Visit note: laser interferometer head for a stage builder

The customer builds wafer stages and precision machine tools. They measure stage travel with a displacement interferometer and need the head that sends out its beam. The wavelength is their ruler. They take 1,000 heads a year. It is a premium product: performance and service come before price.

**Light**
- Red, 633 nm, steady to 0.1 ppm once ready.
- Two frequencies in one beam, 1.5 to 2.0 MHz apart (their counter's range), one polarized level and one upright. The difference signal also goes down the cable.
- Beam 6 ± 0.5 mm across, 0.15 to 1 mW, laser class 2 to IEC 60825-1.
- By hand, the user picks full beam, thin beam for alignment, or none. The choice must stay put and take 0.05 to 0.3 N m if it turns.

**Fit**
- Three M8 bolts from below: a front pair 167.5 mm apart, and one on the centreline 360 mm behind.
- Beam on the centreline, 55.1 ± 0.5 mm above the mounting face.
- At most 530 × 220 × 130 mm with everything that sticks out, and at most 120 mm ahead of the front bolts.
- At most 5 kg; one person fits it at arm's length.
- Their cable has an 18-pin bayonet plug, MIL-DTL-26482 shell 14. It arrives at the rear, 83 mm up and 25 mm left of centre, looking along the beam.

**Supply and surroundings**
- ±15 V, at most 40 W.
- Clean room air, 0 to 40 °C, running day and night. No fan or coolant: moving air disturbs the measurement.
- Must survive 15 g in its shipping case.

**Use**
- Lamps for "laser on" and "ready".
- Opening the housing must make it safe.
- The light source wears out. Their technician must be able to change it on site with hand tools.

## Design

**What the brief fixes**

1. **Load cases.** They are 15 g in the case, a 40 °C room without a fan, and a floor that must not bend and swing the beam. A gas laser adds 1 bar on its glass and a starting voltage near 10 kV.

**Two frequencies from one tube**

2. **Helium-neon with a magnet.** A bare diode laser drifts too far to be a ruler, while neon's own line gives 633 nm. An acousto-optic shifter works at tens of MHz, far above the counter's 2 MHz. An axial magnetic field splits one laser mode into two, an estimated 1.75 MHz apart. I use a bought alnico ring, 51 mm outside, 38 mm inside and 102 mm long. The 90 mm discharge lies wholly inside it.

3. **Mirrors 127 mm apart.** Modes then lie c/2L = 3×10⁸/0.254 = 1,180 MHz apart. At 250 mm they would lie 600 MHz apart, and several would lase.

4. **Mirrors sprung on a glass rod.** Outside mirrors on adjustable mounts need aligning and can drift. Here the rod's ends are lapped parallel within 10 seconds, and 5 N springs press the mirrors on. The error moves the beam 450 mm × 4.8×10⁻⁵ = 0.02 mm in a 0.8 mm bore. The rod is fritted into the envelope's neck, so the current must pass through the bore.

5. **Heat as the tuning knob.** Unlocked, the wavelength can wander by a mode spacing: 1,180 MHz in 474 THz, or 2.5 ppm. The borosilicate rod grows 127 mm × 3.3×10⁻⁶ = 0.42 µm/K, so 0.75 K sweeps one spacing (0.316 µm). A nickel coil on the rod holds it near 110 °C, well above the room, so that it can also cool. The wire is doubled to cancel its field.

6. **Glass against 1 bar.** The 3 mm end plate sees about 1.24 × 0.1 MPa × (13.5/2.87)² = 2.7 MPa, doubled at a hole to 5.5 MPa. I allow 7 MPa for annealed glass.

**One straight line on its own bench**

7. **Straight, not folded.** From knob to anode boot the optics take 421 mm, which the length limit allows. A fold would add two mirrors to align, which also affect polarization.

8. **A removable bench.** Magnet, tube and expander sit on a 6 mm 6061 plate, held by three M6 screws on three milled pads, which cannot twist it. The source changes as one unit. The screws' play of 0.3 mm each way could move the beam 0.3 + 0.6 × 224/166 = 1.1 mm at the port, over twice the limit. So the bench is pushed sideways against two dowels, 128 mm apart and reamed true to 0.03 mm, which leaves 0.03 + 0.06 × 243/128 = 0.14 mm. Pads milled as true hold the height as closely. The magnet lies in a 90° vee: pads at 35 mm, plate 6 mm and 14.1 mm from plate to axis give 55.1 mm.

9. **Magnet clamps.** Two aluminium bridges press rubber pads on the magnet, an estimated 550 N each. At 15 g, magnet and tube pull 0.78 kg × 147 m/s² = 115 N.

10. **Expander with a negative first lens.** Focal lengths of −9 and 100 mm enlarge 11.1 times and stand 91 mm apart. Two positive lenses need 109 mm, but only 6.5 mm is free before the next block. Three screws centre the small lens. The large one screws 2 mm each way. Two wave plates in turning rings set the polarizations level and upright.

11. **Sampler.** Two cubes each take about 8% of the light: one for the wavelength lock, one for the reference signal. They stand 1° askew so that reflections miss the tube.

**A floor that does not swing the beam**

12. **Cast trough.** The floor steps down 12.5 mm in a central channel, with 3 mm ribs beside it. Its section has about 25,000 mm⁴. An equally stiff plate is 12.8 mm thick and weighs 435 × 142 × 12.8 mm × 2.7 g/cm³ = 2.1 kg. With separate end frames it would bring the head to about 5 kg. The casting, frames included, weighs about 1.4 kg.

13. **Steel feet.** Each has an M8 thread for the customer's bolt and screws into the casting by M14 × 1.5. Repeated bolting wears steel, not cast aluminium. Side lugs carry the front pair.

**Three beams from one knob**

14. **Turret, not slide.** A slide needs a slot in the front that lets in dust. The turret's axis lies 5.6 mm below the beam. Each 120° brings up an 8 mm hole, a 2 mm hole or blank metal.

15. **Click.** A 4 mm ball, pressed with 7.3 N (1.92 N/mm × 3.8 mm), drops into dimples at 17 mm radius. Leaving one takes 7.3 N × tan 40.5° × 17 mm = 0.11 N m before friction. The acetal bush reaches 1.2 mm past the end frame, so the retaining ring's lugs turn clear of it.

**Heat and high voltage**

16. **Heat.** About 16 W (9 W for the supply module, an estimated 4 W for boards and lamps and 3 W for the warm heater) leaves through some 0.18 m² of base and cover. At 8 W/m²K that is an 11 K rise. Two cast rails carry the module's heat into the deck.

17. **High voltage.** A silicone boot encloses the anode. The cover holds down a switch plunger; lifting it opens the laser's supply. An end panel held only by outside screws could come off with the laser on. So the upper two of its four fixings are studs with nuts inside, reached only with the cover off.

**Making 1,000 a year**

- **Base:** A356, gravity die cast, then milled and drilled. This asks for draft, even walls and stock on the pads. Milling from solid would waste most of a 118 mm block.
- **Cover, panels, bracket, lid:** 5052 sheet, laser cut and bent where needed, with no tooling.
- **Turret, barrel, cells, rings:** 6061, turned and anodised; the rings' slanted seats and the turret's notches are milled.
- **Bench, clamps, barrel support, sampler block:** 6061, milled with round inside corners.
- **Glass:** borosilicate 3.3 throughout, so joints do not crack on cooling.
- **Tube beds, boot:** moulded silicone.
- **Bought:** magnet, optics, supply with ballast, cut-out, lead-throughs, socket, lamps, switch, spacers, dowels, fasteners.

**Order of assembly**

1. Cement the heater on the rod. Stack getter, springs, cups, mirrors, cathode and rod on the header; seal on envelope and window, pump, fill and melt off.
2. Add beds and cut-out, and push the tube into the magnet.
3. Build the expander; clamp magnet and expander on the bench.
4. Screw feet and press dowels into the base; fit sampler and lid.
5. Fit bench, supply and ballast; push on jacks and boot.
6. Fit bracket and control board, then both panels, with their upper nuts from inside.
7. Fit the cover posts and lay the harnesses. Align and lock the optics, then close the cover.

**Against the brief**

- **Bolt pattern and socket:** met, 167.5 × 360 mm, M8; shell 14, 83 mm up, 25 mm left.
- **Beam position:** 55.1 mm up on the centreline by the nominal sizes; to be tested on each head.
- **Size:** met, 479.5 × 192 × 118 mm.
- **Reach ahead of the front bolts:** met, 107 mm.
- **Mass:** about 4.1 kg by tally; to be weighed.
- **Power:** heater 15²/10.5 = 21 W at 20 °C, but about 24 W starting at 0 °C, where nickel has some 12% less resistance. With 9 W for the module and 4 W for boards and lamps that is about 37 W, against 40 W. To be tested.
- **Beam width:** about 0.52 mm × 11.1 = 5.8 mm; to be tested.
- **Frequency difference, output, class, 0.1 ppm:** to be tested. The last needs the rod steady to about 0.03 K. The cover bears the class 2 label. Its print is the laser triangle, "Laser radiation. Do not stare into beam. Class 2 laser product", 1 mW, 633 nm, and the standard with its year.
- **Polarization, reference signal:** provided for; to be tested.
- **Three beam settings:** met. **Torque:** 0.11 N m plus friction; to be tested.
- **No fan or coolant:** met. **0 to 40 °C, day and night, in clean room air:** to be tested.
- **15 g:** magnet clamps hold by the working above; whole head to be tested.
- **Lamps:** met, orange for "laser on" and green for "ready", on the rear panel.
- **Safe opening:** not yet shown in full. The cover's switch opens after about 1 mm of lift, and the end panels' inner nuts keep them on until the cover is off. But the module can stay charged after that. Its maker must state how fast it drains, or a bleed resistor must be added, before release.
- **Source change:** the exchange is worked out above, but the heater's adjustment is still missing. Cover screws, plugs, jacks, cable tape and three bench screws free it with hand tools, and the dowels place the new bench within 0.14 mm at the port. With the cover off the technician has no beam to aim by, so spares come ready aimed on a gauge base. Their heater setting is marked on them, and is to be set before the cover closes, on a trimmer that the control board must still get: it isn't in the model yet. How well the aim repeats has to be tested.
- **Price:** not costed.

**Trade-offs I accept**

- The end frames' roots are thick and cannot be fed through the thin deck, so the die needs chills there.
- The mirror springs are Inconel X-750, which bears the firing of the frit; stainless 304 may relax in it. Their force must be checked afterwards.

design.py (build123d, millimetres) builds the pieces and their assembly, and ends with product, the parts list, where each made piece names the folder of its shop programs. Its other words: bodies: what moves as one, the first standing still; joins: how the copies of a body hold; joints: a tree, each at 0 in the pose drawn; after: joints that move first; holds_by: the pair that keeps a setting, or hand, or load; lifted: off the floor for this move; flexible: thin and springy; followers: pushed along until they touch; springs: their two ends; order: each copy with the way it comes from, and how far; show: about six seconds of the product at work; comes_out: pulls right out; yearly: how many are made in a year; spec: the ratings, loads, sizes and flows of such a product; harnesses: wires and cables with their ends, holds and runs, cut to length; fills: oil, gas, sand, potting or vacuum in a vessel, not drawn. Part 1 of 2:

FILE: design.py
"""Two-frequency helium-neon laser head for a displacement interferometer.

Sizes are those of the head standing on its feet: z up from the soles, the beam leaving toward -y."""
from math import acos, atan, cos, degrees, radians, sin, sqrt, tan

from build123d import *


CLEAR_M3, LOOSE_M3, CLEAR_M4, LOOSE_M4, CLEAR_M6 = 3.4, 3.6, 4.5, 5, 6.6

# Base casting
LENGTH, WIDTH, HEIGHT, TOP_WIDTH = 435, 142, 118, 118
END, SIDE = LENGTH / 2, WIDTH / 2
UNDERSIDE, POCKET, RIM = 14, 26, 29
CHANNEL, DECK = 18, 30.5  # the inside floors
RIB, BAND, BAND_FRONT, WELL_RIB = 3, 61, -140, -176
RIBS = (181, 100, 30, -49, -130)
DRAFT, CORNER, BLEND = 2, 2.5, 1.5
LUG_ROOT, LUG_REACH, LUG_ANGLE = 60, 25, 60
FOOT_X, FOOT_Y, FOOT_SPAN = 83.75, RIBS[-1], 360
FEET = [(FOOT_X, FOOT_Y), (-FOOT_X, FOOT_Y), (0, FOOT_Y + FOOT_SPAN)]
BOSS_D, BOSS_END, FOOT_D, SOLE = 25, 11, 22.3, 1.5
FOOT_THREAD, FOOT_PITCH, FOOT_LENGTH, FOOT_SOCKET, FOOT_DRILL = 14, 1.5, 19, 23, 25.5
MOUNT_HEAD = 38  # the mounting screws are parked in their threads until the head is bolted down from below
RIB_PADS, PAD_D = [(56.5, FOOT_Y), (-56.5, FOOT_Y)], 9
TOOLING_HOLES, TOOLING_D = [(-5, 177.5), (-5, -134)], 5
PLINTH, PLINTH_TOP = (39.5, 60, 33.6, 96.4), 48  # the hollow under the board's plinth: x from, to, y from, to
WELL, WELL_TOP = (-24.5, 9.5, -172.4, -142.1), 47  # the hollow under the sampler's pedestal
ROOF, WELL_BAR, WELL_BAR_Z = 4, (-10, 0), 39
LEDGE, LEDGE_Z, LEDGE_PAD_D = 3.5, 22, 17
FRAME_DEPTH, FRAME_R = 12.5, 4
LEAN = atan((WIDTH - TOP_WIDTH) / 2 / (HEIGHT - RIM))
REBATE, REBATE_DEPTH, REBATE_Z, WINDOW, SILL, WINDOW_R, DIP_R = 5, 3.5, 30, 8, 33, 26, 25
BENCH_HOLES, BENCH_Z = [(45.5, 154.5), (-45.5, 71.5), (45.5, -11.5)], 35
SAMPLER_HOLES = [(6.5, -151), (-18.5, -169)]
CLIP_HOLE, CLIP_Z = (-57.5, 120), 32
POSTS, POST_Z = [(x, y) for x in (-46, 46) for y in (-185, 185)], 39.2
SUPPLY_X, SUPPLY_Y, SUPPLY_SPAN, SUPPLY_BOX = -45.5, -81.5, 107, (25, 95, 38)
RAIL, RAIL_PITCH = (4, 84), 18  # two rails lead the supply's heat into the deck
SUPPLY_HOLES = [(SUPPLY_X, SUPPLY_Y + s * SUPPLY_SPAN / 2) for s in (-1, 1)]
BRACKET_HOLES = [(50, 28), (50, 102)]
BLIND_THREAD, BLIND_DRILL = 7.5, 9.5
LABEL, LABEL_R, LABEL_T, LABEL_AT = (19, 38), 3, 0.1, (-48, -7)
WARNING, WARNING_Y = (52, 26), -150

# Cover and panels
SHEET, COVER_SINK, COVER_R, COVER_GAP, END_GAP = 1.5, 2.3, 2.5, 0.6, 1.2
SEAT_INSET, SEAT_DEPTH = COVER_SINK + SHEET + COVER_GAP, FRAME_DEPTH + 5  # the cover laps a seat on each frame
POST_LENGTH = HEIGHT - COVER_SINK - SHEET - POST_Z
PANEL_Y, PANEL_GAP, PANEL_THREAD = END - REBATE_DEPTH, 0.7, 8.5
PANEL_HOLES, PANEL_STUDS = [(-60, 35), (60, 35)], [(-49, 106.6), (49, 106.6)]
STUD_FLAT, PANEL_STUD = 203.2, 18  # the studs' nuts sit inside, on flats milled from above, and can't be reached under the cover
SOCKET, SOCKET_D, SOCKET_PITCH, SOCKET_FLANGE = (25, 83), 22.2, 23, 1.6  # MIL-DTL-26482 shell 14
SOCKET_HOLES = [(SOCKET[0] + a * SOCKET_PITCH / 2, SOCKET[1] + b * SOCKET_PITCH / 2) for a in (-1, 1) for b in (-1, 1)]
LAMPS, LAMP_D, LAMP_LENGTH = [(-15, 95), (-32, 95)], 6, 14

# Shutter
BEAM, TURRET_Z = 55.1, 49.5
TURRET_Y, TURRET_D, TURRET_LENGTH, NOTCH, NOTCH_DEPTH = -216, 38, 21, 24, 3.5
DISC_D, DISC_SINK, STEP, APERTURES = 34, 2, 120, (8, 2)  # holes for the full and the reduced beam, and a blank
GRIP_D, GRIP_WIDTH, JOURNAL, JOURNAL_LENGTH, TURRET_BORE = 46, 4, 25, 21, 20
BUSH_D, BUSH_LENGTH, BUSH_FLAT, BUSH_SPIGOT, FLANGE_D, FLANGE = 42, 17, 15.5, 1.8, 63, 4  # it reaches past the frame's sill
END_PLAY, CUT_PLAY, STUD_X = 0.2, 0.25, 27
CLIP_GROOVE_D, CLIP_GROOVE, CLIP_LUG = 23.9, 1.3, 4.4  # for a DIN 471 ring 25 x 1.2, whose lugs turn with the turret
BALL_D, BALL_HOLE, BALL_TRACK, DIMPLE_D, SPRING_D, SPRING_WIRE, SPRING_HOLE = 4, 4.1, 17, 2.6, 3.8, 0.5, 12
BALL_Y = TURRET_Y + sqrt(BALL_D**2 - DIMPLE_D**2) / 2
SPRING_Y = TURRET_Y + END_PLAY + SPRING_HOLE
SPRING_LENGTH = SPRING_Y - BALL_Y - BALL_D / 2

# Laser tube
MAGNET_D, MAGNET_BORE, MAGNET_LENGTH, MAGNET_Y = 51, 38, 102, 92
ROD_D, ROD_LENGTH, ROD_END = 12, 127, 22  # it spaces the mirrors, for modes 1180 MHz apart
ROD_BORE = 0.8  # a bore of 3.4 beam radii lets only the round mode lase
PORT_D, DISCHARGE = 1.5, 90  # between its two ports the discharge lies wholly within the magnet
MIRROR_D, MIRROR_T, GLUE = 8, 4, 0.1
CUP_D, CUP_BORE, CUP_DEPTH, CUP_FLOOR, CUP_BOSS_D, CUP_BOSS, EYE_D = 10, 8.02, 9, 1, 6.6, 2, 4
PUSH_D, PUSH_WIRE, PUSH_LENGTH = 8, 0.6, 9  # the spring behind each mirror
REACH = ROD_LENGTH / 2 + MIRROR_T + CUP_FLOOR + PUSH_LENGTH
TUBE_Y, TUBE_D, TUBE_WALL, BULB, SHOULDER, SHOULDER_R = MAGNET_Y - REACH, 30, 1.5, 96, 8, 3
PIN_D, PIN_OUT, PIN_HEAD, BEAD_D, JACK_D, JACK_LENGTH = 1, 9, 0.5, 2, 3, 7
NECK_D, TUBE_LENGTH = ROD_D + GLUE + 2 * TUBE_WALL, 2 * REACH + PIN_HEAD + TUBE_WALL
PIP_Z, PIP_D, PIP_WALL, PIP_LENGTH, TIP_LENGTH = 12, 4, 1, 8, 6
HEADER_T, WEDGE, GETTER_X, GETTER_Z = 3, 0.5, 11, 10
HEADER_Y, ANODE_Y = TUBE_Y - HEADER_T, TUBE_Y + TUBE_LENGTH
CAP_Y, CAP_D, CAP_FLANGE, CAP_LENGTH, CRIMP_ENDS, CRIMP_D, LEAD_HOLE = TUBE_Y + 20, 26.6, 1.5, 6, (2.5, 4.5), 20.4, 3
CATHODE_D, CATHODE_BORE, CATHODE_LENGTH = 24, 22, 50
HEATER_Y, HEATER_WIRE, HEATER_TURNS, HEATER_PITCH, HEATER_LAP = TUBE_Y + 46, 0.2, 45, 1.2, 6
PIN_CIRCLE, PIN_ANGLES = 7.25, (0, 120, 240)  # the cathode's pin, then the heater's two
PINS = [(PIN_CIRCLE * cos(radians(a)), PIN_CIRCLE * sin(radians(a))) for a in PIN_ANGLES]
BED_LENGTH, BED_GAP, BED_SQUEEZE, BED_CHAMFER, BED_SPAN = 10, 8, 0.45, 1, 56
BED_YS = [MAGNET_Y - MAGNET_LENGTH / 2 + k * BED_SPAN for k in (0, 1)]
CUTOUT, CUTOUT_Y = (6.5, 15, 3.1), MAGNET_Y - 12
BOOT_WALL, BOOT_GRIP, BOOT_STRETCH, BOOT_ARM, BOOT_ARM_D, BOOT_ARM_Z, HV_LEAD_D = 3, 16, 0.9, 16, 7, 7.5, 3

# Bench
BENCH_T, BENCH_HALF, BENCH_NOSE, BENCH_ENDS, BENCH_TAPER, EAR_R = 6, 35, 26, (-58, 174), (-14, -5), 9
BENCH_TOP = BENCH_Z + BENCH_T
DOWEL_D, DOWEL_LENGTH = 4, 14
BENCH_DOWELS = [(BENCH_HALF + DOWEL_D / 2, y) for y in (8, 136)]  # the bench's edge is pushed against them
VEE_DEPTH, VEE_ENDS, VEE_R = 5, (2, 158), 5
VEE_HALF = MAGNET_D / sqrt(2) - (BEAM - BENCH_TOP) - VEE_DEPTH  # its 90 degree flanks put the magnet on the beam
CLAMP_T, CLAMP_SEAT, CLAMP_X, CLAMP_GAP, CLAMP_R, LIP, LIP_Z = 20, 35, 30.5, 0.5, 9, 3.5, 21.5
CUSHION, SQUEEZE = (24, 16, 3), 0.25
CLAMP_ROOF = MAGNET_D / 2 + CUSHION[2] * (1 - SQUEEZE)
CLAMP_END = MAGNET_LENGTH / 2 + CLAMP_GAP + LIP
CLAMP_YS = [MAGNET_Y + s * (CLAMP_END - CLAMP_T / 2) for s in (1, -1)]

# Expander and wave plates
BARREL_Y, BARREL_D, BARREL_BORE, BARREL_LENGTH, MOUTH_D, MOUTH = -10, 20, 9.8, 74, 12, 10
SPIGOT_D, SPIGOT, OPTIC_D, OPTIC_SEAT, LENS_T, PLATE_T = 16, 6, 12.5, 3, 2.5, 2
CELL_D, CELL_COLLAR, CELL_LENGTH, CELL_BORE, CELL_TRACK_D, SMALL_LENS_D = 10, 3, 12, 4.5, 8, 6
CELL_Y, CENTRING, CENTRING_SCREW, SET_SCREW = BARREL_Y + CELL_COLLAR, (0, 120, 240), 6, 4
FOCUS_Y, FOCUS_D, FOCUS_TRAVEL, FOCUS_PILOT = BARREL_Y - 58, 26, 2, 18  # the principal planes of the lenses stand 91 apart
FOCUS_THREAD, FOCUS_PITCH, FOCUS_NOSE, FOCUS_RELIEF, FOCUS_LOCK, FOCUS_TRACK_D = 16, 0.5, 10, 2, 9, 18.5
FOCUS_UNDERSIZE = 0.1  # the barrel's thread is cut smaller by what the hard anodising adds to both threads
FOCUS_TAPPED = FOCUS_PILOT + FOCUS_NOSE + 1.5 * FOCUS_PITCH
LENS_SEAT = FOCUS_PILOT + FOCUS_NOSE + 3 * FOCUS_PITCH + OPTIC_SEAT
FOCUS_WIDTH = LENS_SEAT + 2
RING_D, RING_WIDTH, PLATE_SEAT, TRACK_D, TRACK = 24, 11, 9.5, 15, 3.4
SLIP = 0.1  # the hard anodising takes half of this play
SKEW = 1  # plates and cubes stand so many degrees askew, and their reflections miss the tube
RING_YS = [FOCUS_Y - FOCUS_WIDTH - k * RING_WIDTH for k in (0, 1)]
SUPPORT_Y, SUPPORT_T, SUPPORT_HALF, SUPPORT_TOP, SUPPORT_FOOT, SUPPORT_X = -48, 16, 14, 21, 6, 21.5
SLIT, PINCH_Z, PINCH_SEAT, PINCH_BORE, SHIM = 1.2, 15, 5.5, 8, 0.5

# Sampler and boards
BLOCK, BLOCK_HEIGHT, CUBE, NEST_R, BEAM_HOLE = (-27, 12, -193, -137), 14, 10, 2.5, 7.5
LOCK_Y, REFERENCE_Y, POLARIZER_X = -160.5, -179.5, -19
LC_BOX, LC_Y, LC_ROOM, LC_PIN_Y, LC_PITCH = (2.2, 19, CUBE), LOCK_Y + 5.5, 7, 7, 2.54
NEST_FLOOR = BEAM - WELL_TOP - CUBE / 2
BOARD_T, RECEIVER, CONTROL = 1.6, (56, 46), (130, 56)
RECEIVER_Y, RECEIVER_Z = (BLOCK[2] + BLOCK[3]) / 2, 71
RECEIVER_HOLES = [(-24, -17), (24, -17)]
LC_PINS = [(LC_Y + LC_PIN_Y - RECEIVER_Y, BEAM - RECEIVER_Z + s * LC_PITCH / 2) for s in (1, -1)]
CONTROL_Y, CONTROL_Z = 77, 81.5
CONTROL_HOLES = [(a, b) for a in (-48, 48) for b in (-23, 23)]
BRACKET_X, BRACKET_FOOT, BRACKET_TOP, STANDOFF, STANDOFF_D = 36.5, 24, 111, 8, 4.2
INTERLOCK, INTERLOCK_PITCH, SWITCH_BOX, PLUNGER_D, PLUNGER_LENGTH = (30, 23), 7, (19.8, 10, 6.4), 3, 8
INTERLOCK_PINS = [(INTERLOCK[0] + s * INTERLOCK_PITCH / 2, INTERLOCK[1]) for s in (-1, 1)]
PLUNGER = (BRACKET_X + STANDOFF + BOARD_T + SWITCH_BOX[2] / 2, CONTROL_Y + INTERLOCK[0], POST_Z + POST_LENGTH - PLUNGER_LENGTH)

POSE = Pos(0, 0, HEIGHT) * Rot(0, 180, 0)
ON_FLOOR = (Align.CENTER, Align.CENTER, Align.MIN)
HANGING = (Align.CENTER, Align.CENTER, Align.MAX)


def corners(x0, x1, y0, y1, grow=0):
    return [(x0 - grow, y0 - grow), (x1 + grow, y0 - grow), (x1 + grow, y1 + grow), (x0 - grow, y1 + grow)]


def arch(inset, bottom):
    """The end frame's outline, set in by so much."""
    top = HEIGHT - inset
    low, high = (SIDE - inset / cos(LEAN) - (z - RIM) * tan(LEAN) for z in (bottom, top))
    return [(low, bottom), (high, top), (-high, top), (-low, bottom)]


def station(k, radius):
    """The place on the turret that stands on top at the k-th click."""
    return -radius * sin(radians(k * STEP)), radius * cos(radians(k * STEP))


def drafted(face, z0, z1, angle=DRAFT, blend=BLEND):
    """A cast block or pocket: the face at z0, narrowing toward z1, where its edges are rounded."""
    with BuildPart() as block:
        extrude(Pos(0, 0, z0) * face, z1 - z0, dir=(0, 0, 1))
        root = Plane((0, 0, z0), z_dir=(0, 0, z1 - z0))
        draft(faces().filter_by(Plane.XY, reverse=True), root, angle)
        if blend:
            fillet(faces().sort_by(Axis.Z)[-1 if z1 > z0 else 0].edges(), blend)
    return block.part


def rounded(points, radius=CORNER):
    with BuildSketch() as outline:
        Polygon(*points, align=None)
        fillet(vertices(), radius)
    return outline.face()


def turned(outside, inside=None):
    """A round piece from its outside and its bore, both as (diameter, z) from the same end."""
    inside = inside or [(0, outside[0][1]), (0, outside[-1][1])]
    with BuildPart() as piece:
        with BuildSketch(Plane.XZ):
            Polygon(*[(d / 2, z) for d, z in outside + inside[::-1]], align=None)
        revolve(axis=Axis.Z)
    return piece.part


def sleeve(d, length, bore=0):
    return turned([(d, 0), (d, length)], [(bore, 0), (bore, length)])


def groove(ends, d):
    """What a groove between two heights takes from a round piece."""
    return Pos(0, 0, ends[0]) * sleeve(2 * d, ends[1] - ends[0], d)


def base_outline():
    with BuildSketch() as outline:
        Rectangle(WIDTH, LENGTH)
        with Locations(Location((SIDE, FOOT_Y), -90), Location((-SIDE, FOOT_Y), 90), Location((0, END))):
            Trapezoid(LUG_ROOT, LUG_REACH, LUG_ANGLE, align=(Align.CENTER, Align.MIN))
    return outline.sketch


def base_pockets():
    with BuildSketch() as pockets:
        add(base_outline())
        offset(amount=-RIB, kind=Kind.INTERSECTION)
        Rectangle(2 * FOOT_X, 2 * FEET[2][1], mode=Mode.INTERSECT)
        walls = [(-BAND / 2, BAND / 2, BAND_FRONT, RIBS[0]), (-BAND / 2, BAND / 2, WELL_RIB - RIB / 2, WELL_RIB + RIB / 2),
                 (-BAND / 2, RIB - BAND / 2, -END, BAND_FRONT), (BAND / 2 - RIB, BAND / 2, -END, BAND_FRONT),
                 (-RIB / 2, RIB / 2, -END, WELL_RIB), (-RIB / 2, RIB / 2, RIBS[0], FEET[2][1])]
        for wall in walls + [(-FOOT_X, FOOT_X, y - RIB / 2, y + RIB / 2) for y in RIBS]:
            Polygon(*corners(*wall), align=None, mode=Mode.SUBTRACT)
        with Locations(FEET):
            Circle(BOSS_D / 2, mode=Mode.SUBTRACT)
        with Locations(RIB_PADS):
            Circle(PAD_D / 2, mode=Mode.SUBTRACT)
        fillet(edges().filter_by(GeomType.LINE).vertices(), CORNER)
    return pockets.faces()


def end_frame():
    with BuildSketch() as cover_seat:
        Polygon(*arch(SEAT_INSET, RIM), align=None)
        fillet(vertices().group_by(Axis.Y)[-1], COVER_R)
    with BuildPart() as frame:
        with BuildSketch(Plane.XZ.offset(END)):
            Polygon(*arch(0, RIM), align=None)
            fillet(vertices().group_by(Axis.Y)[-1], FRAME_R)
        extrude(amount=-FRAME_DEPTH)
        draft(faces().sort_by(Axis.Y)[-1], Plane.XY.offset(RIM), DRAFT)
        fillet(edges().filter_by_position(Axis.Z, RIM + 1, HEIGHT + 1), BLEND)
        extrude(Plane.XZ.offset(PANEL_Y) * cover_seat.sketch, REBATE_DEPTH - SEAT_DEPTH)
        draft(faces().sort_by(Axis.Y)[-1], Plane.XY.offset(RIM), DRAFT)
    return frame.part


def window(front):
    """The opening of an end frame, with the panel's rebate; in front this dips under the turret."""
    with BuildSketch() as rebate:
        add(rounded(arch(REBATE, REBATE_Z)))
        if front:
            with Locations((0, TURRET_Z)):
                Circle(DIP_R)
    with BuildPart() as opening:
        add(drafted(rebate.face(), END, PANEL_Y, blend=0))
        add(drafted(rounded(arch(WINDOW, SILL), WINDOW_R), PANEL_Y, END - SEAT_DEPTH, blend=0))
    return Rot(0, 0, 0 if front else 180) * Rot(90, 0, 0) * opening.part


def make_casting(stock=0):
    """The base before drilling, with so much stock on the faces that are milled."""
    with BuildSketch() as rim:
        add(base_outline())
        fillet(vertices(), 1)
    with BuildSketch() as channel:
        Polygon(*corners(-BAND / 2, BAND / 2, BAND_FRONT, RIBS[0] + RIB / 2, -RIB), align=None)
        with Locations(TOOLING_HOLES):
            Circle(TOOLING_D + 1, mode=Mode.SUBTRACT)
        fillet(edges().filter_by(GeomType.LINE).vertices(), CORNER)
    with BuildSketch() as collars:
        with Locations(FEET):
            Circle(BOSS_D / 2)
        Polygon(*corners(-SIDE, SIDE, -END, END, LUG_REACH - 0.4), align=None, mode=Mode.INTERSECT)
    bosses = [(BENCH_HOLES, 14, BENCH_Z), (BENCH_DOWELS, 10, BENCH_Z - 1), (POSTS + SUPPLY_HOLES, 11, POST_Z), (BRACKET_HOLES, 12, PLINTH_TOP), ([CLIP_HOLE], 10, CLIP_Z)]
    disc = lambda d: Face(Wire.make_circle(d / 2))
    with BuildPart() as casting:
        add(drafted(rim.face(), RIM, UNDERSIDE, angle=1, blend=0))
        with PolarLocations(0, 2):
            add(end_frame())
        # The deck's edge locates the cover
        deck = arch(SEAT_INSET, RIM)[0][0]
        add(drafted(rounded(corners(-deck, deck, -PANEL_Y + RIB, PANEL_Y - RIB)), RIM, DECK, degrees(LEAN), blend=0))
        for hollow, top in (PLINTH, PLINTH_TOP), (WELL, WELL_TOP):
            add(drafted(rounded(corners(*hollow, RIB), CORNER + RIB), DECK, top + stock, blend=0))
        for places, d, top in bosses:
            boss = drafted(disc(d), DECK, top + stock, blend=0)
            with Locations(places):
                add(boss)
        rail = drafted(rounded(corners(-RAIL[0] / 2, RAIL[0] / 2, -RAIL[1] / 2, RAIL[1] / 2), BLEND), DECK, POST_Z + stock, blend=0)
        with Locations((SUPPLY_X, SUPPLY_Y)), GridLocations(RAIL_PITCH, 0, 2, 1):
            add(rail)
        fillet([e for wire in faces().filter_by(lambda f: abs(f.center().Z - DECK) < 0.01)[0].inner_wires() for e in wire.edges()], BLEND)
        add([drafted(pocket, UNDERSIDE, POCKET) for pocket in base_pockets()], mode=Mode.SUBTRACT)
        add(drafted(channel.face(), DECK, CHANNEL), mode=Mode.SUBTRACT)
        for hollow, top in (PLINTH, PLINTH_TOP), (WELL, WELL_TOP):
            add(drafted(rounded(corners(*hollow)), POCKET, top - ROOF), mode=Mode.SUBTRACT)
        add(drafted(rounded(corners(*WELL_BAR, WELL[2] - 2, WELL[3] + 2)), WELL_TOP - ROOF, WELL_BAR_Z, blend=0.5))
        # A ledge backs the dip under the turret
        add(drafted(rounded(corners(1 - BAND / 2, BAND / 2 - 1, 1 - END, RIB + LEDGE - END), 1), POCKET, LEDGE_Z, blend=0.5))
        pad = split(drafted(disc(LEDGE_PAD_D), POCKET, LEDGE_Z - 1), Plane.XZ.offset(1), keep=Keep.BOTTOM, mode=Mode.PRIVATE)
        add(Pos(0, RIB + 0.5 - END) * pad)
        add([drafted(collar, UNDERSIDE, BOSS_END, blend=0.3) for collar in collars.faces()])
        leg = drafted(disc(FOOT_D + 0.4), BOSS_END, SOLE - stock, angle=1, blend=0)
        with Locations(FEET):
            add(leg)
        add([window(True), window(False)], mode=Mode.SUBTRACT)
    return casting.part


def make_base():
    with BuildPart() as base:
        add(make_casting())
        through = [(FEET, 9, RIM), (TOOLING_HOLES, TOOLING_D, DECK), (BENCH_HOLES, 6, BENCH_Z), (SAMPLER_HOLES, 3, WELL_TOP), ([CLIP_HOLE], 3, CLIP_Z),
                   (BENCH_DOWELS, DOWEL_D, BENCH_Z), (FEET, FOOT_THREAD, FOOT_SOCKET), (FEET, FOOT_THREAD - FOOT_PITCH, FOOT_DRILL)]
        for places, d, top in through:
            with Locations(places):
                Cylinder(d / 2, top, align=ON_FLOOR, mode=Mode.SUBTRACT)
        with Locations([(*p, POST_Z) for p in POSTS + SUPPLY_HOLES] + [(*p, PLINTH_TOP) for p in BRACKET_HOLES]):
            CounterBoreHole(3.3 / 2, 4 / 2, BLIND_THREAD, BLIND_DRILL)
        with PolarLocations(0, 2), Locations(Plane.XZ.offset(PANEL_Y)), Locations(PANEL_HOLES):
            CounterBoreHole(2.5 / 2, 3 / 2, PANEL_THREAD, SEAT_DEPTH)
        with PolarLocations(0, 2), Locations(Plane.XZ.offset(PANEL_Y)), Locations(PANEL_STUDS):
            Hole(CLEAR_M3 / 2, SEAT_DEPTH)
        with PolarLocations(0, 2), Locations(Plane.XZ.offset(STUD_FLAT)), Locations(PANEL_STUDS):
            Box(8, 16, 4, align=HANGING, mode=Mode.SUBTRACT)
    return base.part


FOOT_SHAPE = [(FOOT_D - 1, 0), (FOOT_D, 0.5), (FOOT_D, SOLE), (11.8, SOLE), (11.8, SOLE + 3), (FOOT_THREAD, SOLE + 3),
              (FOOT_THREAD, FOOT_LENGTH - 1), (FOOT_THREAD - 2, FOOT_LENGTH)]


def make_foot():
    """A steel sole with the M8 x 1.25 mounting thread."""
    return turned(FOOT_SHAPE, [(9.5, 0), (8, 0.75), (8, FOOT_LENGTH)])


def sticker(size):
    with BuildPart() as label:
        with BuildSketch():
            RectangleRounded(*size, LABEL_R)
        extrude(amount=LABEL_T)
    return label.part


def make_label():
    return sticker(LABEL)


def make_warning_label():
    # Its print, the class 2 warning, is not drawn
    return sticker(WARNING)


def cover_end(z):
    return END - FRAME_DEPTH - END_GAP + (z - RIM) * tan(radians(DRAFT))


def make_cover():
    # Its leather grain is in the powder coat and isn't drawn
    with BuildPart() as cover:
        with BuildSketch(Plane.XZ):
            with BuildLine():
                FilletPolyline(*arch(COVER_SINK, RIM + COVER_GAP), radius=COVER_R + SHEET)
                offset(amount=SHEET, side=Side.LEFT)
            make_face()
        extrude(amount=END, both=True)
        with BuildSketch(Plane.YZ):
            Polygon(*[(s * cover_end(z), z) for s, z in ((1, 0), (1, HEIGHT), (-1, HEIGHT), (-1, 0))], align=None)
        extrude(amount=SIDE, both=True, mode=Mode.INTERSECT)
        with Locations([(*p, HEIGHT) for p in POSTS]):
            Hole(LOOSE_M4 / 2, 10)
    return cover.part


def panel_outline():
    with BuildSketch() as outline:
        add(rounded(arch(REBATE + PANEL_GAP, REBATE_Z + PANEL_GAP), 2))
        with Locations(PANEL_HOLES):
            Circle(LOOSE_M3 / 2, mode=Mode.SUBTRACT)
        with Locations(PANEL_STUDS):
            Circle(3 / 2, mode=Mode.SUBTRACT)
    return outline.sketch


def make_front_panel():
    with BuildSketch() as keyed_hole:
        Circle(BUSH_D / 2 + CUT_PLAY)
        split(bisect_by=Plane.XZ.offset(BUSH_FLAT + CUT_PLAY), keep=Keep.BOTTOM)
    with BuildPart() as panel:
        with BuildSketch():
            add(panel_outline())
            with Locations((0, TURRET_Z)):
                Circle(DIP_R - PANEL_GAP)
                add(keyed_hole.sketch, mode=Mode.SUBTRACT)
                with GridLocations(2 * STUD_X, 0, 2, 1):
                    Circle(3 / 2, mode=Mode.SUBTRACT)
        extrude(amount=SHEET)
    return panel.part


def make_rear_panel():
    with BuildPart() as panel:
        extrude(panel_outline(), SHEET)
        for places, d in ([SOCKET], SOCKET_D + 0.6), (SOCKET_HOLES, CLEAR_M3), (LAMPS, LAMP_D + 0.4):
            with Locations(places):
                Hole(d / 2)
    return panel.part


GROOVE_Z = -END_PLAY - BUSH_LENGTH
JOURNAL_D = JOURNAL - 0.15
TURRET_BACK = [(JOURNAL_D - 1.6, -JOURNAL_LENGTH), (JOURNAL_D, 0.8 - JOURNAL_LENGTH), (JOURNAL_D, 0), (GRIP_D - 1, 0), (GRIP_D, 0.5)]
TURRET_NOSE = [(GRIP_D, GRIP_WIDTH - 0.5), (GRIP_D - 1, GRIP_WIDTH), (TURRET_D, GRIP_WIDTH), (TURRET_D, TURRET_LENGTH - 0.5), (TURRET_D - 1, TURRET_LENGTH)]
DISC_SEAT = TURRET_LENGTH - DISC_SINK
NOTCHES = [corners(-NOTCH / 2, NOTCH / 2, *span) for span in ((12.5, 24), (-24, -12.5))]
TURRET_INSIDE = [(TURRET_BORE, -JOURNAL_LENGTH), (TURRET_BORE, DISC_SEAT), (DISC_D, DISC_SEAT), (DISC_D, TURRET_LENGTH - 0.3), (DISC_D + 0.6, TURRET_LENGTH)]


def make_turret():
    # The knurl on its grip is not drawn
    with BuildPart() as turret:
        add(turned(TURRET_BACK + TURRET_NOSE, TURRET_INSIDE))
        add(Pos(0, 0, GROOVE_Z - CLIP_GROOVE) * sleeve(GRIP_D, CLIP_GROOVE, CLIP_GROOVE_D), mode=Mode.SUBTRACT)
        with Locations((0, 0, DISC_SEAT)):
            Box(NOTCH, GRIP_D, DISC_SINK, align=ON_FLOOR, mode=Mode.SUBTRACT)
        with BuildSketch(Plane.XY.offset(TURRET_LENGTH)):
            add([rounded(notch, 3.5) for notch in NOTCHES])
        extrude(amount=-NOTCH_DEPTH, mode=Mode.SUBTRACT)
        with Locations([station(k, BALL_TRACK) for k in range(3)]):
            Cone(DIMPLE_D / 2, 0, DIMPLE_D / 2, align=ON_FLOOR, mode=Mode.SUBTRACT)
    return turret.part


def make_aperture_disc():
    """Its ear lies in the turret's notch, and keeps the holes in step with the clicks."""
    with BuildPart() as disc:
        with BuildSketch():
            Circle(TURRET_D / 2 - 0.5)
            Rectangle(NOTCH - 2 * CUT_PLAY, TURRET_D, align=(Align.CENTER, Align.MAX), mode=Mode.INTERSECT)
            Circle(DISC_D / 2 - CUT_PLAY)
            for k, d in enumerate(APERTURES):
                with Locations(station(k, BEAM - TURRET_Z)):
                    Circle(d / 2, mode=Mode.SUBTRACT)
        extrude(amount=SHEET)
    return disc.part


BUSH_FRONT = [(BUSH_D - 0.6, 0), (BUSH_D, 0.3), (BUSH_D, BUSH_SPIGOT), (FLANGE_D, BUSH_SPIGOT)]
BUSH_BACK = [(FLANGE_D, BUSH_SPIGOT + FLANGE), (BUSH_D, BUSH_SPIGOT + FLANGE), (BUSH_D, BUSH_LENGTH - 0.5), (BUSH_D - 1, BUSH_LENGTH)]
BUSH_INSIDE = [(JOURNAL + 1, 0), (JOURNAL, 0.5), (JOURNAL, BUSH_LENGTH)]


def make_turret_bush():
    with BuildPart() as bush:
        add(turned(BUSH_FRONT + BUSH_BACK, BUSH_INSIDE))
        split(bisect_by=Plane.XZ.offset(BUSH_FLAT), keep=Keep.BOTTOM)
        with GridLocations(2 * STUD_X, 0, 2, 1):
            Hole(LOOSE_M3 / 2)
        with Locations((0, BALL_TRACK)):
            Hole(BALL_HOLE / 2, SPRING_HOLE)
    return bush.part


def make_detent_spring():
    return sleeve(SPRING_D, SPRING_LENGTH, SPRING_D - 2 * SPRING_WIRE)


TUBE_PROFILE = [(TUBE_D / 2, 0), (TUBE_D / 2, BULB), (NECK_D / 2, BULB + SHOULDER), (NECK_D / 2, TUBE_LENGTH), ((BEAD_D + GLUE) / 2, TUBE_LENGTH)]
PIP = Plane((TUBE_WALL - TUBE_D / 2, 0, PIP_Z), z_dir=(-1, 0, 0))


def make_envelope():
    """The gas reservoir; its neck, shrunk on a mandrel, holds the rod. It is pumped and filled through the side pip."""
    with BuildPart() as envelope:
        with BuildSketch(Plane.XZ):
            with BuildLine():
                FilletPolyline(*TUBE_PROFILE, radius=SHOULDER_R)
                offset(amount=TUBE_WALL, side=Side.LEFT)
            make_face()
        revolve(axis=Axis.Z)
        with Locations(PIP.offset(PIP_LENGTH)):
            Cylinder(PIP_D / 2, PIP_LENGTH, align=HANGING)
            Hole(PIP_D / 2 - PIP_WALL, PIP_LENGTH + 1)
    return envelope.part


def make_pumping_stem():
    """What stays on the pip when the filled tube is melted off the pump."""
    with BuildPart() as stem:
        with Locations((0, 0, TIP_LENGTH - PIP_D / 2)):
            for radius, mode in (PIP_D / 2, Mode.ADD), (PIP_D / 2 - PIP_WALL, Mode.SUBTRACT):
                Cylinder(radius, TIP_LENGTH - PIP_D / 2, align=HANGING, mode=mode)
                Sphere(radius, arc_size1=0, align=None, mode=mode)
    return stem.part


HEADER_FACE = Pos(0, 0, -HEADER_T) * Rot(180 + WEDGE, 0, 0)


def make_header():
    """It closes the envelope and carries three pins; its outer face is ground askew for the window."""
    with BuildPart() as header:
        Cylinder(TUBE_D / 2, 2 * HEADER_T, align=HANGING)
        split(bisect_by=Plane(HEADER_FACE), keep=Keep.BOTTOM)
        Hole(EYE_D / 2)
        with Locations(PINS):
            Hole((BEAD_D + GLUE) / 2)
    return header.part


def make_spacer_rod():
    """Ground true to its bore, with ends lapped parallel within 10 seconds: the mirrors bear on them and need no aligning."""
    with BuildPart() as rod:
        Cylinder(ROD_D / 2, ROD_LENGTH - 2 * ROD_END)
        Cylinder(MIRROR_D / 2, ROD_LENGTH)
        Hole(ROD_BORE / 2)
        with Locations(Plane.YZ), GridLocations(0, DISCHARGE, 1, 2):
            Cylinder(PORT_D / 2, ROD_D, align=ON_FLOOR, mode=Mode.SUBTRACT)
    return rod.part


CUP_OUTSIDE = [(CUP_BOSS_D, -CUP_FLOOR - CUP_BOSS), (CUP_BOSS_D, -CUP_FLOOR), (CUP_D, -CUP_FLOOR), (CUP_D, CUP_DEPTH)]
CUP_INSIDE = [(EYE_D, -CUP_FLOOR - CUP_BOSS), (EYE_D, 0), (CUP_BORE, 0), (CUP_BORE, CUP_DEPTH - 0.4), (CUP_BORE + 0.8, CUP_DEPTH)]


def make_mirror_cup():
    """It centres a mirror on the rod's end. The rear one, fed through its spring, is the anode."""
    return turned(CUP_OUTSIDE, CUP_INSIDE)


def make_mirror_spring():
    return sleeve(PUSH_D, PUSH_LENGTH, PUSH_D - 2 * PUSH_WIRE)


CAP_SPIGOT_D, CAP_BORE = CATHODE_BORE - 0.3, MIRROR_D + 0.1
CAP_OUTSIDE = [(CAP_D, 0), (CAP_D, CAP_FLANGE), (CAP_SPIGOT_D, CAP_FLANGE), (CAP_SPIGOT_D, CAP_LENGTH - 0.5), (CAP_SPIGOT_D - 1, CAP_LENGTH)]
CAP_HOLES = list(zip(PINS, (PIN_D, LEAD_HOLE, LEAD_HOLE)))


def make_cathode_cap():
    """The cathode's floor: it keeps the discharge off mirror and getter, and is the spider that centres the rod in the envelope."""
    with BuildPart() as cap:
        add(turned(CAP_OUTSIDE))
        add(groove(CRIMP_ENDS, CRIMP_D), mode=Mode.SUBTRACT)
        Hole(CAP_BORE / 2)
        for place, d in CAP_HOLES:
            with Locations(place):
                Hole(d / 2)
    return cap.part


def make_cathode():
    return sleeve(CATHODE_D, CATHODE_LENGTH, CATHODE_BORE)


COIL_R = (ROD_D + GLUE + HEATER_WIRE) / 2
TAIL_ANGLE = degrees(acos((COIL_R + (HEATER_WIRE + PIN_D) / 2) / PIN_CIRCLE))
TAIL = PIN_CIRCLE * sin(radians(TAIL_ANGLE))
TAILS = [Plane(Rot(0, 0, a + TAIL_ANGLE) * Pos(COIL_R, 0, HEATER_WIRE / 2 + rise * HEATER_PITCH) * Rot(90, 0, 0))
         for a, rise in zip(PIN_ANGLES[1:], (0, 5 / 6))]


def make_heater():
    """A coil of nickel wire, doubled back so that its field cancels, and cemented over; its tails lie along the pins."""
    with BuildPart() as heater:
        add(sleeve(2 * COIL_R + HEATER_WIRE, (HEATER_TURNS + 0.5) * HEATER_PITCH + HEATER_WIRE, 2 * COIL_R - HEATER_WIRE))
        with Locations(TAILS):
            Box(HEATER_WIRE, HEATER_WIRE, TAIL, align=ON_FLOOR)
            with Locations((0, -HEATER_LAP / 2, TAIL)):
                Box(HEATER_WIRE, HEATER_LAP + HEATER_WIRE, HEATER_WIRE)
    return heater.part


def make_tube_bed():
    """A silicone ring, squeezed between glass and magnet, centres the tube; the cut-out's leads pass through its gap."""
    with BuildPart() as bed:
        Cylinder(MAGNET_BORE / 2 + BED_SQUEEZE, BED_LENGTH, align=ON_FLOOR)
        chamfer(edges().filter_by(GeomType.CIRCLE), BED_CHAMFER)
        Hole(TUBE_D / 2)
        Box(BED_GAP, MAGNET_D, BED_LENGTH, align=(Align.CENTER, Align.MIN, Align.MIN), mode=Mode.SUBTRACT)
    return bed.part


def boot_hollows():
    """The room for the tube's neck and the anode's jack, and the way of the lead."""
    bore = NECK_D - BOOT_STRETCH
    with BuildPart() as room:
        Cylinder(bore / 2, BOOT_GRIP, align=HANGING)
        fillet(edges().sort_by(Axis.Z)[-1], SHOULDER_R)
        Cylinder(JACK_D / 2 + 0.3, PIN_OUT + 0.5, align=ON_FLOOR)
    return room.part, Plane.YZ * Pos(0, BOOT_ARM_Z) * sleeve(HV_LEAD_D, BOOT_ARM)


def make_anode_boot():
    """It grips the neck and the lead, and so shuts in all metal that is at 10 kV."""
    with BuildPart() as boot:
        with BuildSketch(Plane.XZ):
            skirt, nose, top = NECK_D / 2 + BOOT_WALL, BOOT_ARM_D / 2 + 1.5, PIN_OUT + 0.5 + BOOT_WALL
            Polygon((0, -BOOT_GRIP), (skirt, -BOOT_GRIP), (skirt, BOOT_WALL), (nose, BOOT_WALL), (nose, top), (0, top), align=None)
            fillet(vertices().group_by(Axis.X)[-1].sort_by(Axis.Y)[-1], 5)
            fillet(vertices().group_by(Axis.Y)[-1].sort_by(Axis.X)[-1], 1)
        revolve(axis=Axis.Z)
        with Locations(Plane.YZ), Locations((0, BOOT_ARM_Z)):
            Cylinder(BOOT_ARM_D / 2, BOOT_ARM, align=ON_FLOOR)
        add(boot_hollows(), mode=Mode.SUBTRACT)
    return boot.part


BENCH_TAPS = [(s * x, y) for x, y in ((CLAMP_X, CLAMP_YS[0]), (CLAMP_X, CLAMP_YS[1]), (SUPPORT_X, SUPPORT_Y)) for s in (-1, 1)]


def make_bench():
    side = [(BENCH_NOSE, BENCH_ENDS[0]), (BENCH_NOSE, BENCH_TAPER[0]), (BENCH_HALF, BENCH_TAPER[1]), (BENCH_HALF, BENCH_ENDS[1])]
    with BuildPart() as bench:
        with BuildSketch():
            Polygon(*side, *[(-x, y) for x, y in side[::-1]], align=None)
            for x, y in BENCH_HOLES:
                Polygon(*corners(min(x, 0), max(x, 0), y, y, EAR_R), align=None)
            fillet(vertices(), 2)
            add(rounded(corners(-VEE_HALF, VEE_HALF, *VEE_ENDS), VEE_R), mode=Mode.SUBTRACT)
        extrude(amount=BENCH_T)
        chamfer(faces().sort_by(Axis.Z)[-1].inner_wires()[0].edges(), VEE_DEPTH)
        with Locations(BENCH_HOLES):
            Hole(CLEAR_M6 / 2)
        with Locations(BENCH_TAPS):
            Hole(4 / 2)
    return bench.part


def bridge(roof):
    inside = MAGNET_D / 2 + CLAMP_GAP
    with BuildSketch() as outline:
        add(rounded(corners(-BENCH_HALF, BENCH_HALF, BENCH_TOP - BEAM, CLAMP_SEAT), 0.5))
        add(rounded(corners(-inside, inside, -MAGNET_D, roof), CLAMP_R), mode=Mode.SUBTRACT)
    return outline.face()


def make_magnet_clamp():
    """It is screwed down solid and ties the bench's rails. Its pad presses the magnet with about 550 N; its lip stops it endwise."""
    with BuildPart() as clamp:
        extrude(bridge(CLAMP_ROOF), CLAMP_T)
        extrude(bridge(LIP_Z), LIP)
        with Locations(Plane.XZ), Locations((-CLAMP_X, CLAMP_T / 2), (CLAMP_X, CLAMP_T / 2)):
            Hole(CLEAR_M4 / 2)
    return clamp.part


def make_clamp_pad():
    with BuildPart() as pad:
        with BuildSketch():
            RectangleRounded(*CUSHION[:2], 2)
        extrude(amount=CUSHION[2])
    return pad.part


def make_support_shim():
    """Peeled until the beam leaves level; it slides out from under the slackened screws."""
    with BuildPart() as shim:
        with BuildSketch():
            Rectangle(2 * BENCH_NOSE, SUPPORT_T)
            with Locations((0, -SUPPORT_T / 2)), GridLocations(2 * SUPPORT_X, 0, 2, 1):
                SlotCenterToCenter(SUPPORT_T, CLEAR_M4, rotation=90, mode=Mode.SUBTRACT)
        extrude(amount=SHIM)
    return shim.part


def support_outline():
    floor = BENCH_TOP + SHIM - BEAM
    with BuildSketch() as outline:
        Polygon(*corners(-BENCH_NOSE, BENCH_NOSE, floor, floor + SUPPORT_FOOT), align=None)
        Polygon(*corners(-SUPPORT_HALF, SUPPORT_HALF, floor, SUPPORT_TOP), align=None)
        fillet(vertices().filter_by_position(Axis.X, -SUPPORT_HALF, SUPPORT_HALF), 3.5)
    return outline.face()


def make_barrel_support():
    with BuildPart() as support:
        with BuildSketch():
            add(support_outline())
            Circle(BARREL_D / 2, mode=Mode.SUBTRACT)
            Rectangle(SLIT, SUPPORT_TOP, align=(Align.CENTER, Align.MIN), mode=Mode.SUBTRACT)
        extrude(amount=SUPPORT_T / 2, both=True)
        with Locations(Plane.XZ), GridLocations(2 * SUPPORT_X, 0, 2, 1):
            Hole(CLEAR_M4 / 2)
        with Locations(Plane.YZ.offset(SUPPORT_HALF)), Locations((PINCH_Z, 0)):
            CounterBoreHole(CLEAR_M4 / 2, PINCH_BORE / 2, SUPPORT_HALF - PINCH_SEAT, SUPPORT_HALF)
            Hole(4 / 2)
    return support.part


def nose(shoulder, d):
    """A rim, and ahead of it the spigot that a wave plate ring turns on."""
    tip, fit = shoulder + SPIGOT, SPIGOT_D - SLIP
    return [(d - 0.6, 0), (d, 0.3), (d, shoulder - 0.3), (d - 0.6, shoulder), (fit, shoulder), (fit, tip - 0.5), (fit - 1, tip)]


def track(shoulder):
    """The ends of a spigot's groove, where the tips of set screws keep two pieces together while they are adjusted."""
    return [shoulder + (SPIGOT + s * TRACK) / 2 for s in (-1, 1)]


def radial(z, turn=0):
    """The way of a set screw out from the axis, so many degrees from the top."""
    return Pos(0, 0, z) * Rot(0, 0, turn) * Rot(-90, 0, 0)


BARREL_FIT, BARREL_TIP, FOCUS_CORE = BARREL_D - SLIP / 2, BARREL_LENGTH + FOCUS_NOSE, FOCUS_THREAD - FOCUS_PITCH
BARREL_OUTSIDE = [(BARREL_FIT - 1, 0), (BARREL_FIT, 0.5), (BARREL_FIT, BARREL_LENGTH - 0.5), (BARREL_FIT - 1, BARREL_LENGTH),
                  (FOCUS_THREAD, BARREL_LENGTH), (FOCUS_THREAD, BARREL_TIP - 0.5), (FOCUS_THREAD - 1, BARREL_TIP)]
BARREL_GROOVES = [([BARREL_Y - FOCUS_Y + FOCUS_LOCK + s * (FOCUS_TRAVEL + 3 / 2) for s in (-1, 1)], FOCUS_TRACK_D),
                  ([BARREL_LENGTH, BARREL_LENGTH + FOCUS_RELIEF], FOCUS_THREAD - 1)]
CELL_SHAPE = [(SPIGOT_D, 0), (SPIGOT_D, CELL_COLLAR), (CELL_D, CELL_COLLAR), (CELL_D, CELL_LENGTH - 0.5), (CELL_D - 1, CELL_LENGTH)]
CELL_NEST = [(SMALL_LENS_D + GLUE, 0), (SMALL_LENS_D + GLUE, OPTIC_SEAT), (CELL_BORE, OPTIC_SEAT)]
FOCUS_INSIDE = [(BARREL_D + 1, 0), (BARREL_FIT + SLIP, 0.5), (BARREL_FIT + SLIP, FOCUS_PILOT), (FOCUS_CORE, FOCUS_PILOT), (FOCUS_CORE, LENS_SEAT - OPTIC_SEAT),
                (OPTIC_D + GLUE, LENS_SEAT - OPTIC_SEAT), (OPTIC_D + GLUE, LENS_SEAT), (BARREL_BORE, LENS_SEAT)]
RING_SOCKET = [(SPIGOT_D + 1, 0), (SPIGOT_D, 0.5), (SPIGOT_D, SPIGOT + 0.5), (BARREL_BORE, SPIGOT + 0.5)]
PLATE_BED = Pos(0, 0, PLATE_SEAT) * Rot(180 + SKEW, 0, 0)


def make_barrel():
    with BuildPart() as barrel:
        add(turned(BARREL_OUTSIDE, [(MOUTH_D, 0), (MOUTH_D, MOUTH), (BARREL_BORE, MOUTH), (BARREL_BORE, BARREL_TIP)]))
        add([groove(*cut) for cut in BARREL_GROOVES], mode=Mode.SUBTRACT)
        with Locations([radial(SPIGOT / 2, turn) for turn in CENTRING]):
            Cylinder(3 / 2, BARREL_D, align=ON_FLOOR, mode=Mode.SUBTRACT)
    return barrel.part


def make_lens_cell():
    """Three screws move it up to 1 each way onto the tube's beam, and lock against each other."""
    with BuildPart() as cell:
        add(turned(CELL_SHAPE, CELL_NEST + [(CELL_BORE, CELL_LENGTH)]))
        add(groove(track(CELL_COLLAR), CELL_TRACK_D), mode=Mode.SUBTRACT)
    return cell.part


def make_focus_cell():
    """It screws the collimating lens along the barrel; its set screw locks it, and ends its travel in the barrel's groove."""
    with BuildPart() as cell:
        add(turned(nose(FOCUS_WIDTH, FOCUS_D), FOCUS_INSIDE + [(BARREL_BORE, FOCUS_WIDTH + SPIGOT)]))
        Cylinder(FOCUS_THREAD / 2, FOCUS_TAPPED, align=ON_FLOOR, mode=Mode.SUBTRACT)
        add(groove(track(FOCUS_WIDTH), TRACK_D), mode=Mode.SUBTRACT)
        with Locations(radial(FOCUS_LOCK)):
            Cylinder(3 / 2, FOCUS_D, align=ON_FLOOR, mode=Mode.SUBTRACT)
    return cell.part


def make_plate_ring():
    """The plate lies in the thick of the ring, clear of where set screws bear."""
    with BuildPart() as ring:
        add(turned(nose(RING_WIDTH, RING_D), RING_SOCKET + [(BARREL_BORE, RING_WIDTH + SPIGOT)]))
        add(groove(track(RING_WIDTH), TRACK_D), mode=Mode.SUBTRACT)
        with Locations(PLATE_BED):
            Cylinder((OPTIC_D + GLUE) / 2, SPIGOT, align=ON_FLOOR, mode=Mode.SUBTRACT)
        with Locations(radial(SPIGOT / 2)):
            Cylinder(3 / 2, RING_D, align=ON_FLOOR, mode=Mode.SUBTRACT)
    return ring.part


def skewed(y):
    return Pos(0, y) * Rot(0, 0, -SKEW)


def sampler_nests():
    mouth, back, half, step = BLOCK[0] - 6, CUBE / 2 + NEST_R + GLUE, CUBE / 2 + GLUE, POLARIZER_X + LC_ROOM
    lock = [(mouth, -half), (back, -half), (back, half), (step, half), (step, CUBE + half), (mouth, CUBE + half)]
    return skewed(LOCK_Y) * rounded(lock, NEST_R), skewed(REFERENCE_Y) * rounded(corners(mouth, back, -half, half), NEST_R)


def make_sampler_block():
    with BuildPart() as block:
        with BuildSketch():
            Polygon(*corners(*BLOCK), align=None)
        extrude(amount=BLOCK_HEIGHT)
        with BuildSketch(Plane.XY.offset(NEST_FLOOR)):
            add(sampler_nests())
        extrude(amount=BLOCK_HEIGHT, mode=Mode.SUBTRACT)
        with Locations(SAMPLER_HOLES):
            Hole(CLEAR_M3 / 2)
        with Locations(Plane.XZ.offset(-RECEIVER_Y)), Locations((0, BEAM - WELL_TOP)):
            Hole(BEAM_HOLE / 2)
        with Locations(Plane.YZ.offset(BLOCK[0])), Locations((RECEIVER_Y, RECEIVER_Z - WELL_TOP)), Locations(RECEIVER_HOLES):
            CounterBoreHole(2.5 / 2, 3 / 2, BLIND_THREAD, BLIND_DRILL)
    return block.part


def make_sampler_lid():
    with BuildPart() as lid:
        extrude(rounded(corners(*BLOCK, -0.5), 1), SHEET)
        with Locations(SAMPLER_HOLES):
            Hole(CLEAR_M3 / 2)
    return lid.part


def make_board_bracket():
    with BuildPart() as bracket:
        with BuildSketch(Plane.XZ.offset(-CONTROL_Y)):
            with BuildLine():
                FilletPolyline((BRACKET_X, BRACKET_TOP), (BRACKET_X, PLINTH_TOP), (BRACKET_X + BRACKET_FOOT, PLINTH_TOP), radius=2 * SHEET)
                offset(amount=SHEET, side=Side.LEFT)
            make_face()
        extrude(amount=CONTROL[0] / 2, both=True)
        with Locations([(*p, PLINTH_TOP) for p in BRACKET_HOLES]):
            Hole(CLEAR_M4 / 2)
        with Locations(Plane.YZ.offset(BRACKET_X)), Locations((CONTROL_Y, CONTROL_Z)), Locations(CONTROL_HOLES):
            Hole(STANDOFF_D / 2)
    return bracket.part


def board(size, holes, pins, pin_hole):
    with BuildPart() as pcb:
        Box(*size, BOARD_T, align=ON_FLOOR)
        for places, d in (holes, 3.2), (pins, pin_hole):
            with Locations(places):
                Hole(d / 2)
    return pcb.part


def make_control_board():
    return board(CONTROL, CONTROL_HOLES, INTERLOCK_PINS, 1.25)


def make_receiver_board():
    return board(RECEIVER, RECEIVER_HOLES, LC_PINS, 1)


# Bought parts

def with_socket(body, top, key, depth):
    with BuildPart() as screw:
        add(body)
        with BuildSketch(Plane.XY.offset(top)):
            RegularPolygon(key / 2, 6, major_radius=False)
        extrude(amount=-depth, mode=Mode.SUBTRACT)
    return screw.part


def shank(d, length):
    return [(0.8 * d, -length), (d, 0.1 * d - length), (d, 0)]


def cap_screw(d, length):
    head, key = {3: (5.5, 2.5), 4: (7, 3), 6: (10, 5), 8: (13, 6)}[d]
    return with_socket(turned(shank(d, length) + [(head, 0), (head, 0.9 * d), (0.9 * head, d)]), d, key, 0.55 * d)


def button_screw(d, length):
    dome = [(1.9 * d, 0), (1.9 * d, 0.08 * d), (1.7 * d, 0.22 * d), (0.8 * d, 0.55 * d)]
    return with_socket(turned(shank(d, length) + dome), 0.55 * d, {3: 2, 4: 2.5}[d], 0.35 * d)


def hex_nut(d, flats, height, collar=0):
    with BuildPart() as nut:
        with BuildSketch():
            RegularPolygon(flats / 2, 6, major_radius=False)
        extrude(amount=height)
        Cylinder(0.45 * flats, height + collar, align=ON_FLOOR)
        Hole(d / 2)
    return nut.part


def cover_post():
    with BuildPart() as post:
        with BuildSketch():
            RegularPolygon(8 / 2, 6, major_radius=False)
        extrude(amount=POST_LENGTH)
        add(turned(shank(4, 6)))
        with Locations((0, 0, POST_LENGTH)):
            Hole(4 / 2, 10)
    return post.part

def retaining_ring():
    # Its taper and the holes for the pliers are not drawn
    with BuildPart() as ring:
        add(sleeve(CLIP_GROOVE_D + 2 * CLIP_LUG, 1.2, CLIP_GROOVE_D))
        Box(12, JOURNAL, 4, align=(Align.CENTER, Align.MIN, Align.CENTER), mode=Mode.INTERSECT)
        add(sleeve(29.5, 1.2, CLIP_GROOVE_D))
        Box(3, JOURNAL, 4, align=(Align.CENTER, Align.MIN, Align.CENTER), mode=Mode.SUBTRACT)
    return ring.part


def hv_supply():
    with BuildPart() as module:
        Box(*SUPPLY_BOX, align=ON_FLOOR)
        Box(SUPPLY_BOX[0], SUPPLY_SPAN + 10, 2, align=ON_FLOOR)
        with GridLocations(0, SUPPLY_SPAN, 1, 2):
            Hole(CLEAR_M4 / 2)
    return module.part


BALLAST_D, BALLAST_LENGTH, CLIP_REACH, CLIP_T = 10.7, 51, 11, 1.2
BALLAST_X, BALLAST_Z = CLIP_HOLE[0] + CLIP_REACH, CLIP_Z + CLIP_T + BALLAST_D / 2


def ballast_clip():
    with BuildPart() as clip:
        with BuildSketch(Plane.XZ):
            Polygon(*corners(-4.5, CLIP_REACH, 0, 2 * CLIP_T), align=None)
            with Locations((CLIP_REACH, BALLAST_Z - CLIP_Z)):
                Circle(BALLAST_D / 2 + CLIP_T)
                Circle(BALLAST_D / 2, mode=Mode.SUBTRACT)
        extrude(amount=4.75, both=True)
        Hole(CLEAR_M3 / 2)
    return clip.part


SOCKET_BACK = 9


def cable_socket():
    with BuildPart() as socket:
        with BuildSketch():
            RectangleRounded(28.6, 28.6, 2.8)
        extrude(amount=SOCKET_FLANGE)
        Cylinder(SOCKET_D / 2, 13, align=ON_FLOOR)
        Cylinder(SOCKET_D / 2, SOCKET_BACK, align=HANGING)
        with Locations((0, 0, 13)):
            Hole(19 / 2, 8)
        with Locations((0, 0, 5)):
            for radius, count in (3.3, 6), (6.4, 12):
                with PolarLocations(radius, count):
                    Cylinder(0.5, 6, align=ON_FLOOR)
        with Locations((0, 0, 10)), PolarLocations(SOCKET_D / 2, 3, 90):
            Cylinder(1, 2.4, rotation=(0, 90, 0))
        with GridLocations(SOCKET_PITCH, SOCKET_PITCH, 2, 2):
            Hole(3.2 / 2)
    return socket.part


def interlock_switch():
    with BuildPart() as switch:
        Box(*SWITCH_BOX, align=ON_FLOOR)
        with GridLocations(INTERLOCK_PITCH, 0, 2, 1):
            Cylinder(0.5, 3, align=HANGING)
        with Locations(Plane.XZ), Locations((0, SWITCH_BOX[2] / 2)):
            Cylinder(PLUNGER_D / 2 + 0.05, SWITCH_BOX[1], align=HANGING, mode=Mode.SUBTRACT)
    return switch.part


def lead_through(bead, length, end_d=PIN_D):
    """A pin that stands out from the glass at z = 0, beaded with glass so far in."""
    return turned([(PIN_D, -PIN_OUT), (PIN_D, -0.5), (BEAD_D, -0.5), (BEAD_D, bead), (end_d, bead), (end_d, length)])


GETTER_STALK = 3.25


def getter():
    """A ring on a wire stalk: it faces the glass, through which it is fired."""
    with BuildPart() as ring:
        add(sleeve(8, 1, 5))
        with Locations((0, GETTER_STALK)):
            Cylinder(0.4, GETTER_X - PIN_CIRCLE - PIN_D / 2, align=HANGING)
    return ring.part


def lc_cell():
    with BuildPart() as cell:
        Box(*LC_BOX)
        with Locations(Plane.YZ), Locations((LC_PIN_Y, 0)), GridLocations(0, LC_PITCH, 1, 2):
            Cylinder(0.35, 11, align=HANGING)
    return cell.part



def on(x=0, y=0, z=0):
    return POSE * Pos(x, y, z)


def ahead(y, x=0, z=BEAM):
    """The piece's z points along the beam, its y up."""
    return on(x, y, z) * Rot(90, 0, 0)
